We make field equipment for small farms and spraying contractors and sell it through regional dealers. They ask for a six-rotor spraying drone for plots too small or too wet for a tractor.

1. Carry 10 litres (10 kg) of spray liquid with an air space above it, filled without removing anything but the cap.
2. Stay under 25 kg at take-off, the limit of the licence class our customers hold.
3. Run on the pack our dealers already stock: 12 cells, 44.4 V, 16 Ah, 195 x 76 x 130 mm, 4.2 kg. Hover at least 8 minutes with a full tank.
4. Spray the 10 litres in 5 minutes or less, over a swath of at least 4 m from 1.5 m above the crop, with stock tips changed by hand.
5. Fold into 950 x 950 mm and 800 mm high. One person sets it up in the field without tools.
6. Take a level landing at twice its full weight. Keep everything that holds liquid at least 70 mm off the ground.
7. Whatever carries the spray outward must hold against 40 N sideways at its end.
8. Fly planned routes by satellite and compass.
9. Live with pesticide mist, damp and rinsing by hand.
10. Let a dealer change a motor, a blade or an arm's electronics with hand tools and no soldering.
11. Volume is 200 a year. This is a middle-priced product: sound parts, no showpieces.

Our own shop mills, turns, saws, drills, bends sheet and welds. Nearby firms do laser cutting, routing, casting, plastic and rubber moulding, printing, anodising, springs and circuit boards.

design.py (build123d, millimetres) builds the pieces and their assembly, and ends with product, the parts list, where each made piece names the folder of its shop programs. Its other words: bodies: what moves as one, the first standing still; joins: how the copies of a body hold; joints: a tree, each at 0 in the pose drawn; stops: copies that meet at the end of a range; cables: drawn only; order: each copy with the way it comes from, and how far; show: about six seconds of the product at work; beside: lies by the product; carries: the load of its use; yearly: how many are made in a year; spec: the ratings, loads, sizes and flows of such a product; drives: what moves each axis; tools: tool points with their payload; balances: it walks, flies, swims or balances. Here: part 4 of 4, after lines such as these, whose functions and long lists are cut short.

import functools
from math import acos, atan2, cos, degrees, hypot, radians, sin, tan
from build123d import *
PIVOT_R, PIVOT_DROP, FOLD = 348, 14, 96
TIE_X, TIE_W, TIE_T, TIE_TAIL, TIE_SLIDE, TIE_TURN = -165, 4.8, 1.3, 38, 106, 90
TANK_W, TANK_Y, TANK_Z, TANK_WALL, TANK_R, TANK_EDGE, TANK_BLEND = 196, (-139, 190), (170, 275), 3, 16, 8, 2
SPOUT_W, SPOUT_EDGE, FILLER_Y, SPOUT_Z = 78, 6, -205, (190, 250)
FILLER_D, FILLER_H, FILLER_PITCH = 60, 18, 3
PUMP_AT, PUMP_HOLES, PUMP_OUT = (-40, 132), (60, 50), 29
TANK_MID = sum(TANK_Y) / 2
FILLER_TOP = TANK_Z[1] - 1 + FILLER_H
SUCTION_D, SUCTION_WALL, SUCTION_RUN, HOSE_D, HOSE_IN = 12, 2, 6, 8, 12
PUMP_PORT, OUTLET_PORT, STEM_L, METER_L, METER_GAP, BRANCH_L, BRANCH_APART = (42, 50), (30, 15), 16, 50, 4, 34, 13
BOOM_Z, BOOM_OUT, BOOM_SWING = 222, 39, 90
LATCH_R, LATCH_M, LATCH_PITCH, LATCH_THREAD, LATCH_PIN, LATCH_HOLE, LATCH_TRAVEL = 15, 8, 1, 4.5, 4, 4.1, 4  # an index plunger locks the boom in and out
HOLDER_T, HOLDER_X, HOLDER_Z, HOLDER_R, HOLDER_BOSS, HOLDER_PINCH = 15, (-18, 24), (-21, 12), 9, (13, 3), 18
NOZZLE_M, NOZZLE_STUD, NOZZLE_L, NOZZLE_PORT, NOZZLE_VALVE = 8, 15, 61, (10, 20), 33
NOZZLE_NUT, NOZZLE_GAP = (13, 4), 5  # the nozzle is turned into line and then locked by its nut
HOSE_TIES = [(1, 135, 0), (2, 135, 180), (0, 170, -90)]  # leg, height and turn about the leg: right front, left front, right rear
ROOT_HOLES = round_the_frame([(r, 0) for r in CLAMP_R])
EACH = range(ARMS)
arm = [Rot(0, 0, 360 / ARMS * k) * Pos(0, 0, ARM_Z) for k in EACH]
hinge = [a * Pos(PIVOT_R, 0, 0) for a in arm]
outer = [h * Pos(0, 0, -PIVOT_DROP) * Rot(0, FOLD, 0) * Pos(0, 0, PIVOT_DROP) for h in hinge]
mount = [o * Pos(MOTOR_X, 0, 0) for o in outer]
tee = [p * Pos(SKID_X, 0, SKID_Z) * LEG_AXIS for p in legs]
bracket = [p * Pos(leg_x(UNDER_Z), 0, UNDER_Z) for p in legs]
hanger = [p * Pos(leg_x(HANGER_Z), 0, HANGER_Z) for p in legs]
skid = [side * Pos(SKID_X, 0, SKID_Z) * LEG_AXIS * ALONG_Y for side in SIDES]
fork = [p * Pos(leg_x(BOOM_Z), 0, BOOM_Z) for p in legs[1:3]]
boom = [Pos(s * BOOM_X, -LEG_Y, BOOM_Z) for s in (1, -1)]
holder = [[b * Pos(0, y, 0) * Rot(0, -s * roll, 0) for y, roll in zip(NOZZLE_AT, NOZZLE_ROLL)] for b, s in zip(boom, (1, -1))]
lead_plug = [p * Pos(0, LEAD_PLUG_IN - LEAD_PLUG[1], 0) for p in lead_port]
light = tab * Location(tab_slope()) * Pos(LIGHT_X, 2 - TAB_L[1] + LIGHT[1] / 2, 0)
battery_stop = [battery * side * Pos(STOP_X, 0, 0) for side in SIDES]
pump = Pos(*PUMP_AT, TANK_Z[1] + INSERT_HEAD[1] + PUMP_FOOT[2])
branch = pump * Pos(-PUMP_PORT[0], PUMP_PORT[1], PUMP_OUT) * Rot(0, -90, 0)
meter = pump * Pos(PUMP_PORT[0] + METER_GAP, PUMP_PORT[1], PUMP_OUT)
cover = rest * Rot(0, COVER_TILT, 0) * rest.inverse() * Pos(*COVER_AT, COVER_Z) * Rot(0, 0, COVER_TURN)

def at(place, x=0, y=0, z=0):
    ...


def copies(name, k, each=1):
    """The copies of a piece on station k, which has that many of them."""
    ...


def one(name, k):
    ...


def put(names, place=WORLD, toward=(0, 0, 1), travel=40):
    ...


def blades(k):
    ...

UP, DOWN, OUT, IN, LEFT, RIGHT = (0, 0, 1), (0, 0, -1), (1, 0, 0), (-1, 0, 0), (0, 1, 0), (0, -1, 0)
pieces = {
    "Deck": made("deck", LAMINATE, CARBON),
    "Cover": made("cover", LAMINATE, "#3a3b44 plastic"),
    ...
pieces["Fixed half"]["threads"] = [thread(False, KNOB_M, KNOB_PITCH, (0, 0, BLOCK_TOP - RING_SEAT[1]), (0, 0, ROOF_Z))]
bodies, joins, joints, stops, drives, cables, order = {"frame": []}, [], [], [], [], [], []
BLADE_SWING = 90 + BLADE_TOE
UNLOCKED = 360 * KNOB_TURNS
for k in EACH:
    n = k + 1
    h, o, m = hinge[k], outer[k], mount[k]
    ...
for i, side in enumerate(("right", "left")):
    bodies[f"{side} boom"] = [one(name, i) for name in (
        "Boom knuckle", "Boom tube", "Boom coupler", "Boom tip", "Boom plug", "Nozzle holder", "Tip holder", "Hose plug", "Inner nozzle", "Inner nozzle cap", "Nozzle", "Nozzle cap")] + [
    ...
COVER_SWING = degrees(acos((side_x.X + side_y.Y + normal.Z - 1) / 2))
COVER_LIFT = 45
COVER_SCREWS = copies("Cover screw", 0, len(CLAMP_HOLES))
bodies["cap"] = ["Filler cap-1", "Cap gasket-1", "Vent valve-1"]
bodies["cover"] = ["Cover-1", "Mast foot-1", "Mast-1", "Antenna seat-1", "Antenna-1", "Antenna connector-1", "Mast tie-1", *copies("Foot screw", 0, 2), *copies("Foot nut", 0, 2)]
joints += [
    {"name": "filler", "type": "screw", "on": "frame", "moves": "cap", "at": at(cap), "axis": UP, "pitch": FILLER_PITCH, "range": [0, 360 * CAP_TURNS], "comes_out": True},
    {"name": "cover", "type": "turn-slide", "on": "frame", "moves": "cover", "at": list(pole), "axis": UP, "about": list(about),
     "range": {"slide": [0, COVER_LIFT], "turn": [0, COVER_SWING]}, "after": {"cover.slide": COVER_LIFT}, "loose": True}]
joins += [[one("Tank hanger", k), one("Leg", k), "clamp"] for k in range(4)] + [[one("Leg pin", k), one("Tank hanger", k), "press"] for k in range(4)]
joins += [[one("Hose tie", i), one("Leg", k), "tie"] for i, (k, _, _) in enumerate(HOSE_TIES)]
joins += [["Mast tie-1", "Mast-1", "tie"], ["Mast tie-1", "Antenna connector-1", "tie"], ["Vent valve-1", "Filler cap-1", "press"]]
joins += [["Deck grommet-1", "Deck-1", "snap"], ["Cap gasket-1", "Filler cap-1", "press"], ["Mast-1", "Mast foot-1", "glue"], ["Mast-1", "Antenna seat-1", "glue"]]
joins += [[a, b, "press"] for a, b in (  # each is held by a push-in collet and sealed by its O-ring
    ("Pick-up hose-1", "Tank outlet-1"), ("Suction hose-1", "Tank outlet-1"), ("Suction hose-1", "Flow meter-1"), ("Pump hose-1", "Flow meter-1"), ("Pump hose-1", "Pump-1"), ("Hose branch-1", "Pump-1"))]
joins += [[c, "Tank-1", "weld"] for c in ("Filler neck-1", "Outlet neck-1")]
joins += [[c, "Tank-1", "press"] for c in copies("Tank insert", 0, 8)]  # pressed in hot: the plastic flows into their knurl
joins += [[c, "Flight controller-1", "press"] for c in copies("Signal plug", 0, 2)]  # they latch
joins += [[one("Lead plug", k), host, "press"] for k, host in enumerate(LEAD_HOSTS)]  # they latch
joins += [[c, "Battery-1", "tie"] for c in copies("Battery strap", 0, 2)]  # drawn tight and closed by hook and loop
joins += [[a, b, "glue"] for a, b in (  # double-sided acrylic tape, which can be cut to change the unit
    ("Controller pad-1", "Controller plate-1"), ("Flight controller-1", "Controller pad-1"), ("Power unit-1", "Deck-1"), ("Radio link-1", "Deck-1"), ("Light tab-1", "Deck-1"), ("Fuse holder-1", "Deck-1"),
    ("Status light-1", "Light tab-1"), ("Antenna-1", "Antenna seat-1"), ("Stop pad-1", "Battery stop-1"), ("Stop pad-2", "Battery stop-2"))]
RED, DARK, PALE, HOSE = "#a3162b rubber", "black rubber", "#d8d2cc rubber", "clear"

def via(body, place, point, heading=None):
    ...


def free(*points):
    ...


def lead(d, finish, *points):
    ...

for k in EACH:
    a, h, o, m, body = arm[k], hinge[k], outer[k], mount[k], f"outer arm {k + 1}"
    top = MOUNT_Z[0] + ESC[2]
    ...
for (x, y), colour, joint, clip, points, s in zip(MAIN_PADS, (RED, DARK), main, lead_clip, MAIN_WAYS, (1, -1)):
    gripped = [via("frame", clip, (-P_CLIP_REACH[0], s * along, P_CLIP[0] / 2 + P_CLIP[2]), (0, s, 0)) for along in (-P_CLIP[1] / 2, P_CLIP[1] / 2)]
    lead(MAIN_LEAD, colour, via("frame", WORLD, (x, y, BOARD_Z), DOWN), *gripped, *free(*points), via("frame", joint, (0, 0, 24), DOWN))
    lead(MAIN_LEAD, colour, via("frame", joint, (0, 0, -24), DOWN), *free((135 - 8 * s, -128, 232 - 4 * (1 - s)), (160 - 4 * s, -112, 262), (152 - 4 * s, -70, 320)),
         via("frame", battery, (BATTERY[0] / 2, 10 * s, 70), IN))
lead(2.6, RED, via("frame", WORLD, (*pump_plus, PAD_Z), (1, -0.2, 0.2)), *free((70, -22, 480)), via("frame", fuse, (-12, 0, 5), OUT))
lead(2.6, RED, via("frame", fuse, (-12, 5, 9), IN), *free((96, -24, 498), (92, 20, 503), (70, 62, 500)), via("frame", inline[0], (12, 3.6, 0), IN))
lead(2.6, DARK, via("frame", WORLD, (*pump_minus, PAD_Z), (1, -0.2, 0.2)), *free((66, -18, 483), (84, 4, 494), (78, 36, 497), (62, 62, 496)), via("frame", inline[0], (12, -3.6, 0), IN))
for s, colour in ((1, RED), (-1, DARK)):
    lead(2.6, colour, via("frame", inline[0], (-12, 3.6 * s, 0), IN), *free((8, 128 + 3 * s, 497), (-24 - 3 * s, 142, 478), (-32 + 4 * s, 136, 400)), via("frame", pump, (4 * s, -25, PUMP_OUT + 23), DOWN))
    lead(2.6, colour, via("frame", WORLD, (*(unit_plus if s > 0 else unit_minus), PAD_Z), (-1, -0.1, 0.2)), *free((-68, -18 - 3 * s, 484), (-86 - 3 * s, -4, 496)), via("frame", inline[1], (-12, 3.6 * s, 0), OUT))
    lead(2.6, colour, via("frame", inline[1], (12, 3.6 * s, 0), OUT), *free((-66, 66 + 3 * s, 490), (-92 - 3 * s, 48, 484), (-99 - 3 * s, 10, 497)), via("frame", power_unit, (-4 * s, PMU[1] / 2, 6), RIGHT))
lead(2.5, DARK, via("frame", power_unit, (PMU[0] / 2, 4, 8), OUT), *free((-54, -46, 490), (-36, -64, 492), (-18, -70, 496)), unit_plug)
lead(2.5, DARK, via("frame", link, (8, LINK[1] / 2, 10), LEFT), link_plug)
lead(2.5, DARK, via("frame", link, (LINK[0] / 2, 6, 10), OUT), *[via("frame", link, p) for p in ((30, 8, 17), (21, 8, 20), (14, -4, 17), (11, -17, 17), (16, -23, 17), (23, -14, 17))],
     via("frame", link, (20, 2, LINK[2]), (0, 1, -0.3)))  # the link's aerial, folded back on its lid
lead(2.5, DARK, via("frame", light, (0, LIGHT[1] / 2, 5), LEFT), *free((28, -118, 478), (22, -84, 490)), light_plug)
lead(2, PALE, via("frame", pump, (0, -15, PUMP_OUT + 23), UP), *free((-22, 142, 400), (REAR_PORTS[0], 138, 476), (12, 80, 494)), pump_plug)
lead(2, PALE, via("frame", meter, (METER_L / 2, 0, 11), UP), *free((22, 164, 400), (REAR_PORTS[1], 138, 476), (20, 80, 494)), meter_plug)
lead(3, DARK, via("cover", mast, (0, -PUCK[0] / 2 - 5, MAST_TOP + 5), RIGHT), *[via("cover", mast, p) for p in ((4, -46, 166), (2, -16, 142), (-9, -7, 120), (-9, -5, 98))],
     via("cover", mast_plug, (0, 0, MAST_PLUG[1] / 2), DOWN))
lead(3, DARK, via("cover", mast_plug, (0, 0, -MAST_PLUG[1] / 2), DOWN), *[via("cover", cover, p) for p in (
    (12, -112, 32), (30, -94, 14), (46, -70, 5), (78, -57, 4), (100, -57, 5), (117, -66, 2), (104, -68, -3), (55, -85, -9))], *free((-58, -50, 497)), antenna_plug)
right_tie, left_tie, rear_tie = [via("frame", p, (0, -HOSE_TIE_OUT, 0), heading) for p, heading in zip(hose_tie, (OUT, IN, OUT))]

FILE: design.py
HOSE_WAYS = [[*free((-138, 200, 272), (-108, 216, 226), (-30, 212, 186), (80, 198, 168), (142, 146, 165)), rear_tie, *free((126, 0, 140), (110, -58, 122), (138, -95, 119)), right_tie],
             [*free((-146, 170, 268), (-122, 150, 196), (-105, 90, 142), (-103, -20, 124), (-112, -74, 120), (-142, -98, 121)), left_tie]]
for i, (side, s) in enumerate((("right boom", 1), ("left boom", -1))):
    ports = [(h, HOLDER_Z[0] - NOZZLE_GAP - NOZZLE_PORT[0]) for h in holder[i]]
    lead(HOSE_D, HOSE, via("frame", branch, (s * BRANCH_APART / 2, 0, BRANCH_L), UP), *HOSE_WAYS[i], via(side, boom[i], (s * 26, 12, -62)),
         via(side, ports[0][0], (0, -NOZZLE_PORT[1], ports[0][1]), LEFT))
    lead(HOSE_D, HOSE, via(side, ports[0][0], (0, NOZZLE_PORT[1], ports[0][1]), LEFT), via(side, boom[i], (s * (12 if s > 0 else 42), 229, -33), LEFT), via(side, ports[1][0], (0, -NOZZLE_PORT[1], ports[1][1]), LEFT))

# The leads have no steps of their own: those of an arm are drawn through it with their plugs before its drive goes on, and hoses are pushed in last
for k in EACH:
    n = k + 1
    h, o, m = hinge[k], outer[k], mount[k]
    pinch, lid_screws, pins, bushes = copies("Pinch screw", k, 3), copies("Lid screw", k, 6), copies("Cross pin", k, 2), copies("Hinge bush", k, 2)
    order += [
        {"group": f"lid {n}", "steps": [{"put": [one("Mount lid", k)]}, put(one("Speed controller", k), m, UP, 20), put(lid_screws[4:], m, DOWN, 10), put(one("Phase plug", k), m, IN, 10)]},
        {"group": f"knuckle {n}", "steps": [{"put": [one("Moving half", k)]}, put(bushes[0], o, LEFT, 10), put(bushes[1], o, RIGHT, 10)]},
        {"group": f"knob {n}", "steps": [{"put": [one("Lock knob", k)]}, put(one("Knob ring", k), h, DOWN, 15)]},
        {"group": f"drive {n}", "steps": [
            {"put": [one("Motor mount", k)]}, put(one("Mount grommet", k), m, IN, 35), put([one("Motor base", k), one("Motor stator", k), *copies("Motor bearing", k, 2), one("Motor bell", k)], m, UP, 20),
            put(copies("Motor screw", k, 4), m, DOWN, 45), put(f"@lid {n}", m, DOWN, 20), put(lid_screws[:4], m, DOWN, 10)]},
        {"group": f"arm {n}", "steps": [
            {"put": [one("Fixed half", k)]}, put(f"@knuckle {n}", o, OUT, 20), put(one("Hinge pin", k), h, LEFT, 45),
            put(one("Pin clip", k), h, OUT, 15), put(f"@knob {n}", h, UP, 20), put(one("Hinge grommet", k), o, OUT, 60),
            put(one("Inner tube", k), h, IN, 50), put(one("Root bush", k), h, IN, 35), put(one("Cross bolt", k), h, LEFT, 45), put([one("Cross nut", k), pinch[0]], h, RIGHT, 30),
            put(one("Outer tube", k), o, OUT, 50), put([pins[0], pinch[1]], o, RIGHT, 40),
            put(f"@drive {n}", o, OUT, 30), put([pins[1], pinch[2]], o, RIGHT, 40)]}]

order += [{"put": ["Deck-1"]}, put("Deck grommet-1", travel=10)]
for k in range(len(ROOT_HOLES)):
    order += [{"group": f"saddle {k + 1}", "steps": [{"put": [one("Lower clamp", k)]}, put(one("Root pin", k), toward=DOWN, travel=12)]}, put(f"@saddle {k + 1}")]
for k in EACH:
    order += [put(f"@arm {k + 1}", travel=40), put(copies("Upper clamp", k, 2)), put(copies("Clamp screw", k, 4), toward=DOWN)]
order += [put(copies("Leg bracket", 0, 2) + copies("Mirrored leg bracket", 0, 2), toward=DOWN), put(copies("Bracket screw", 0, 12), travel=50),
          *[put(copies(name, 0, count), toward=DOWN, travel=20) for name, count in (("Leg brace", 2), ("Brace screw", 4), ("Lead clip", 2), ("Clip washer", 2), ("Clip screw", 2))]]
for k, s in enumerate((1, -1, 1, -1)):
    order += [put(one("Leg", k), tee[k], DOWN, 40), put(one("Leg screw", k), bracket[k], (0, s, 0), 30),
              put(one("Tank hanger", k), tee[k], DOWN, 300), put([one("Leg pin", k), one("Leg pinch screw", k)], hanger[k], RIGHT, 30)]
for i in (0, 1):
    ends, tees = copies("Skid sleeve", i, 2), copies("Skid tee", i, 2)
    order += [
        put(one("Boom bracket", i), tee[i + 1], DOWN, 240), put([one("Leg pin", 4 + i), one("Leg pinch screw", 4 + i)], fork[i], RIGHT, 30),
        {"group": f"skid {i + 1}", "steps": [{"put": [one("Skid", i)]}] + [
            put(c, skid[i], toward, travel) for j, toward in enumerate((UP, DOWN)) for c, travel in ((tees[j], 250), (ends[j], 180), (copies("Skid plug", i, 2)[j], 15))]},
        put(f"@skid {i + 1}", tee[2 * i], DOWN, 40), put(copies("Tee screw", i, 4), tee[2 * i], OUT, 30)]
order += [
    put(copies("Short spacer", 0, 6)),
    {"group": "board", "steps": [{"put": ["Power board-1"]}, put(copies("Power socket", 0, 6), travel=10)]},
    put("@board", travel=50), put(copies("Long spacer", 0, 6)), put("Controller plate-1"), put(copies("Board screw", 0, 6)), put(copies("Board nut", 0, 6), toward=DOWN, travel=15),
    *[put(one("Power plug", k), arm[k], OUT, 10) for k in EACH],
    put("Controller pad-1"), put("Flight controller-1"), put(copies("Signal plug", 0, 2), toward=RIGHT, travel=10), put(["Power unit-1", "Radio link-1"], travel=50),
    *[put(one("Lead plug", k), p, RIGHT, 8) for k, p in enumerate(lead_plug)],
    put("Light tab-1", toward=DOWN, travel=10), put("Status light-1", light, UP, 20), put([*copies("Inline connector", 0, 2), "Fuse holder-1"], travel=50),
    {"group": "cap", "steps": [{"put": ["Filler cap-1"]}, put(["Cap gasket-1", "Vent valve-1"], toward=DOWN, travel=20)]},
    {"group": "tray", "steps": [{"put": ["Battery tray-1"]}, put(copies("Battery stop", 0, 2)), put(copies("Stop screw", 0, 4)), put(copies("Stop nut", 0, 4), toward=DOWN, travel=15),
                                *[put(one("Stop pad", i), p, IN, 10) for i, p in enumerate(battery_stop)]]},
    {"group": "tank", "steps": [
        {"put": ["Tank-1"]}, put(copies("Tank insert", 0, 8), travel=20), put(["Filler neck-1", "Outlet neck-1"]),
        {"put": ["Pick-up hose-1"], "in_place": "threaded"},  # it is pushed into the outlet and fed through the neck
        put("Tank outlet-1", travel=20), put(["Pump-1", *copies("Pump foot", 0, 4), *copies("Foot sleeve", 0, 4)], travel=20), put(copies("Pump screw", 0, 4), travel=60),
        put("Pump hose-1", meter, OUT, 20), put("Flow meter-1", meter, OUT, 20), put("Hose branch-1", branch, UP, 20),
        {"put": ["Suction hose-1"], "in_place": "threaded"},  # it is bent, and pushed in at both ends
        put("@tray"), put(copies("Insert screw", 0, 4)), put("Battery-1"), {"put": copies("Battery strap", 0, 2), "in_place": "threaded"},
        put("@cap"), put(copies("Tank post", 0, 4))]},
    put("@tank", toward=DOWN, travel=450), put(copies("Tank washer", 0, 4), toward=DOWN), put(copies("Tank bolt", 0, 4), toward=DOWN, travel=60),
    put(["Plus connector-1", "Minus connector-1"], toward=RIGHT, travel=40)]
for i, s in enumerate((1, -1)):
    b = boom[i]
    order += [
        *[{"group": f"nozzle {i + 1}{j + 1}", "steps": [{"put": [one(name, i), one(f"{name} cap", i)]}, put(one("Nozzle nut", 2 * i + j), holder[i][j], UP, 20)]} for j, name in enumerate(("Inner nozzle", "Nozzle"))],
        {"group": f"boom {i + 1}", "steps": [
            {"put": [one("Boom knuckle", i)]}, *[put(c, b, toward, 10) for c, toward in zip(copies("Boom bush", i, 2), (UP, DOWN))],
            put(one("Boom tube", i), b, LEFT), put(copies("Boom screw", i, 2), b, OUT), put(copies("Boom screw nut", i, 2), b, IN, 15),
            put(one("Nozzle holder", i), b, LEFT, 160), put(one("Boom coupler", i), b, LEFT), put(one("Boom tip", i), b, LEFT), put(one("Tip holder", i), b, LEFT), put(one("Boom plug", i), b, LEFT, 15),
            *[put([one("Holder screw", 2 * i + j), one("Holder set screw", 2 * i + j)], holder[i][j], UP, 30) for j in (0, 1)],
            *[put(f"@nozzle {i + 1}{j + 1}", holder[i][j], DOWN, 15) for j in (0, 1)], put(one("Hose plug", i), b, LEFT, 20)]},
        {"put": [f"@boom {i + 1}"], "path": [[s * 50, 0, 0], [0, -700, 0]]}, put(one("Boom bolt", i)), put(one("Boom nut", i), toward=DOWN, travel=15),
        put([one("Latch body", i), one("Latch pin", i)], travel=15)]
order += [{"put": copies("Hose tie", 0, len(HOSE_TIES)), "in_place": "tied"}]
for k in EACH:
    m, washers = mount[k], copies("Blade washer", k, 4)
    order += [put(one("Hub", k), m, UP, 15), put(copies("Blade bush", k, 2), m, UP, 15), put(washers[0::2], m, UP, 15), *[put(b, m, UP, 15) for b in blades(k)[::-1 if k % 2 else 1]], put(washers[1::2], m, UP, 15),
              put(copies("Wave washer", k, 2), m, UP, 15), put(one("Hub plate", k), m, UP, 15), put(copies("Hub screw", k, 4) + copies("Blade screw", k, 2), m, UP, 30),
              {"put": [one("Blade tie", k)], "in_place": "tied"}]
order += [
    {"group": "cover", "steps": [
        {"put": ["Cover-1"]}, put("Mast foot-1", cover), put(copies("Foot screw", 0, 2), cover, DOWN, 15), put(copies("Foot nut", 0, 2), cover, UP, 20),
        put("Mast-1", cover), put("Antenna seat-1", cover), put("Antenna-1", cover), put("Antenna connector-1", cover, RIGHT, 10), {"put": ["Mast tie-1"], "in_place": "tied"}]},
    put("@cover"), put(COVER_SCREWS, travel=10)]


def all_arms(joint, value):
    return {joint.format(k + 1): value for k in EACH}


product = {
    "name": "Six-rotor crop sprayer, 10 litres",
    "yearly": 200,
    "pieces": pieces,
    "bodies": bodies,
    "joins": joins,
    "joints": joints,
    "stops": stops,
    "drives": drives,
    "tools": [{"on": "Tank-1", "at": [0, TANK_MID, TANK_Z[0]], "payload_kg": 10}],
    "balances": True,
    "beside": COVER_SCREWS,
    "cables": cables,
    "order": order,
    "show": [
        {"move": {**all_arms("lock {}", UNLOCKED), **all_arms("untie {}.slide", TIE_SLIDE), "cover.slide": COVER_LIFT}, "seconds": 0.5},
        {"move": {**all_arms("fold {}", FOLD), "cover.turn": COVER_SWING}, "seconds": 1.5},
        {"move": {**all_arms("lock {}", 0), **all_arms("untie {}.turn", TIE_TURN), "cover.slide": 0, "right latch": LATCH_TRAVEL, "left latch": LATCH_TRAVEL}, "seconds": 0.6},
        {"move": {**all_arms("spread {}a", BLADE_SWING), **all_arms("spread {}b", BLADE_SWING), "right boom": BOOM_SWING, "left boom": BOOM_SWING}, "seconds": 1.2},
        {"move": {"right latch": 0, "left latch": 0}, "seconds": 0.2},
        {"move": {f"rotor {k + 1}": 1800 if k % 2 else -1800 for k in EACH}, "seconds": 3, "steady": True}],
    "carries": [{"on": ["Tank-1"], "newtons": 100}],
    "spec": {
        "grams": 14900,
        "volts": 44.4,
        "loads": [{"in": "Tank-1", "bar": 0.05}],  # the tank is vented: it bears the liquid's head at 2 g
        "flows": [{"of": "water", "bar": 0.05, "in": [0, FILLER_Y, FILLER_TOP - FILLER_H / 2], "out": at(pump, PUMP_PORT[0] - 3, PUMP_PORT[1], PUMP_OUT), "bore": 8}]},
}
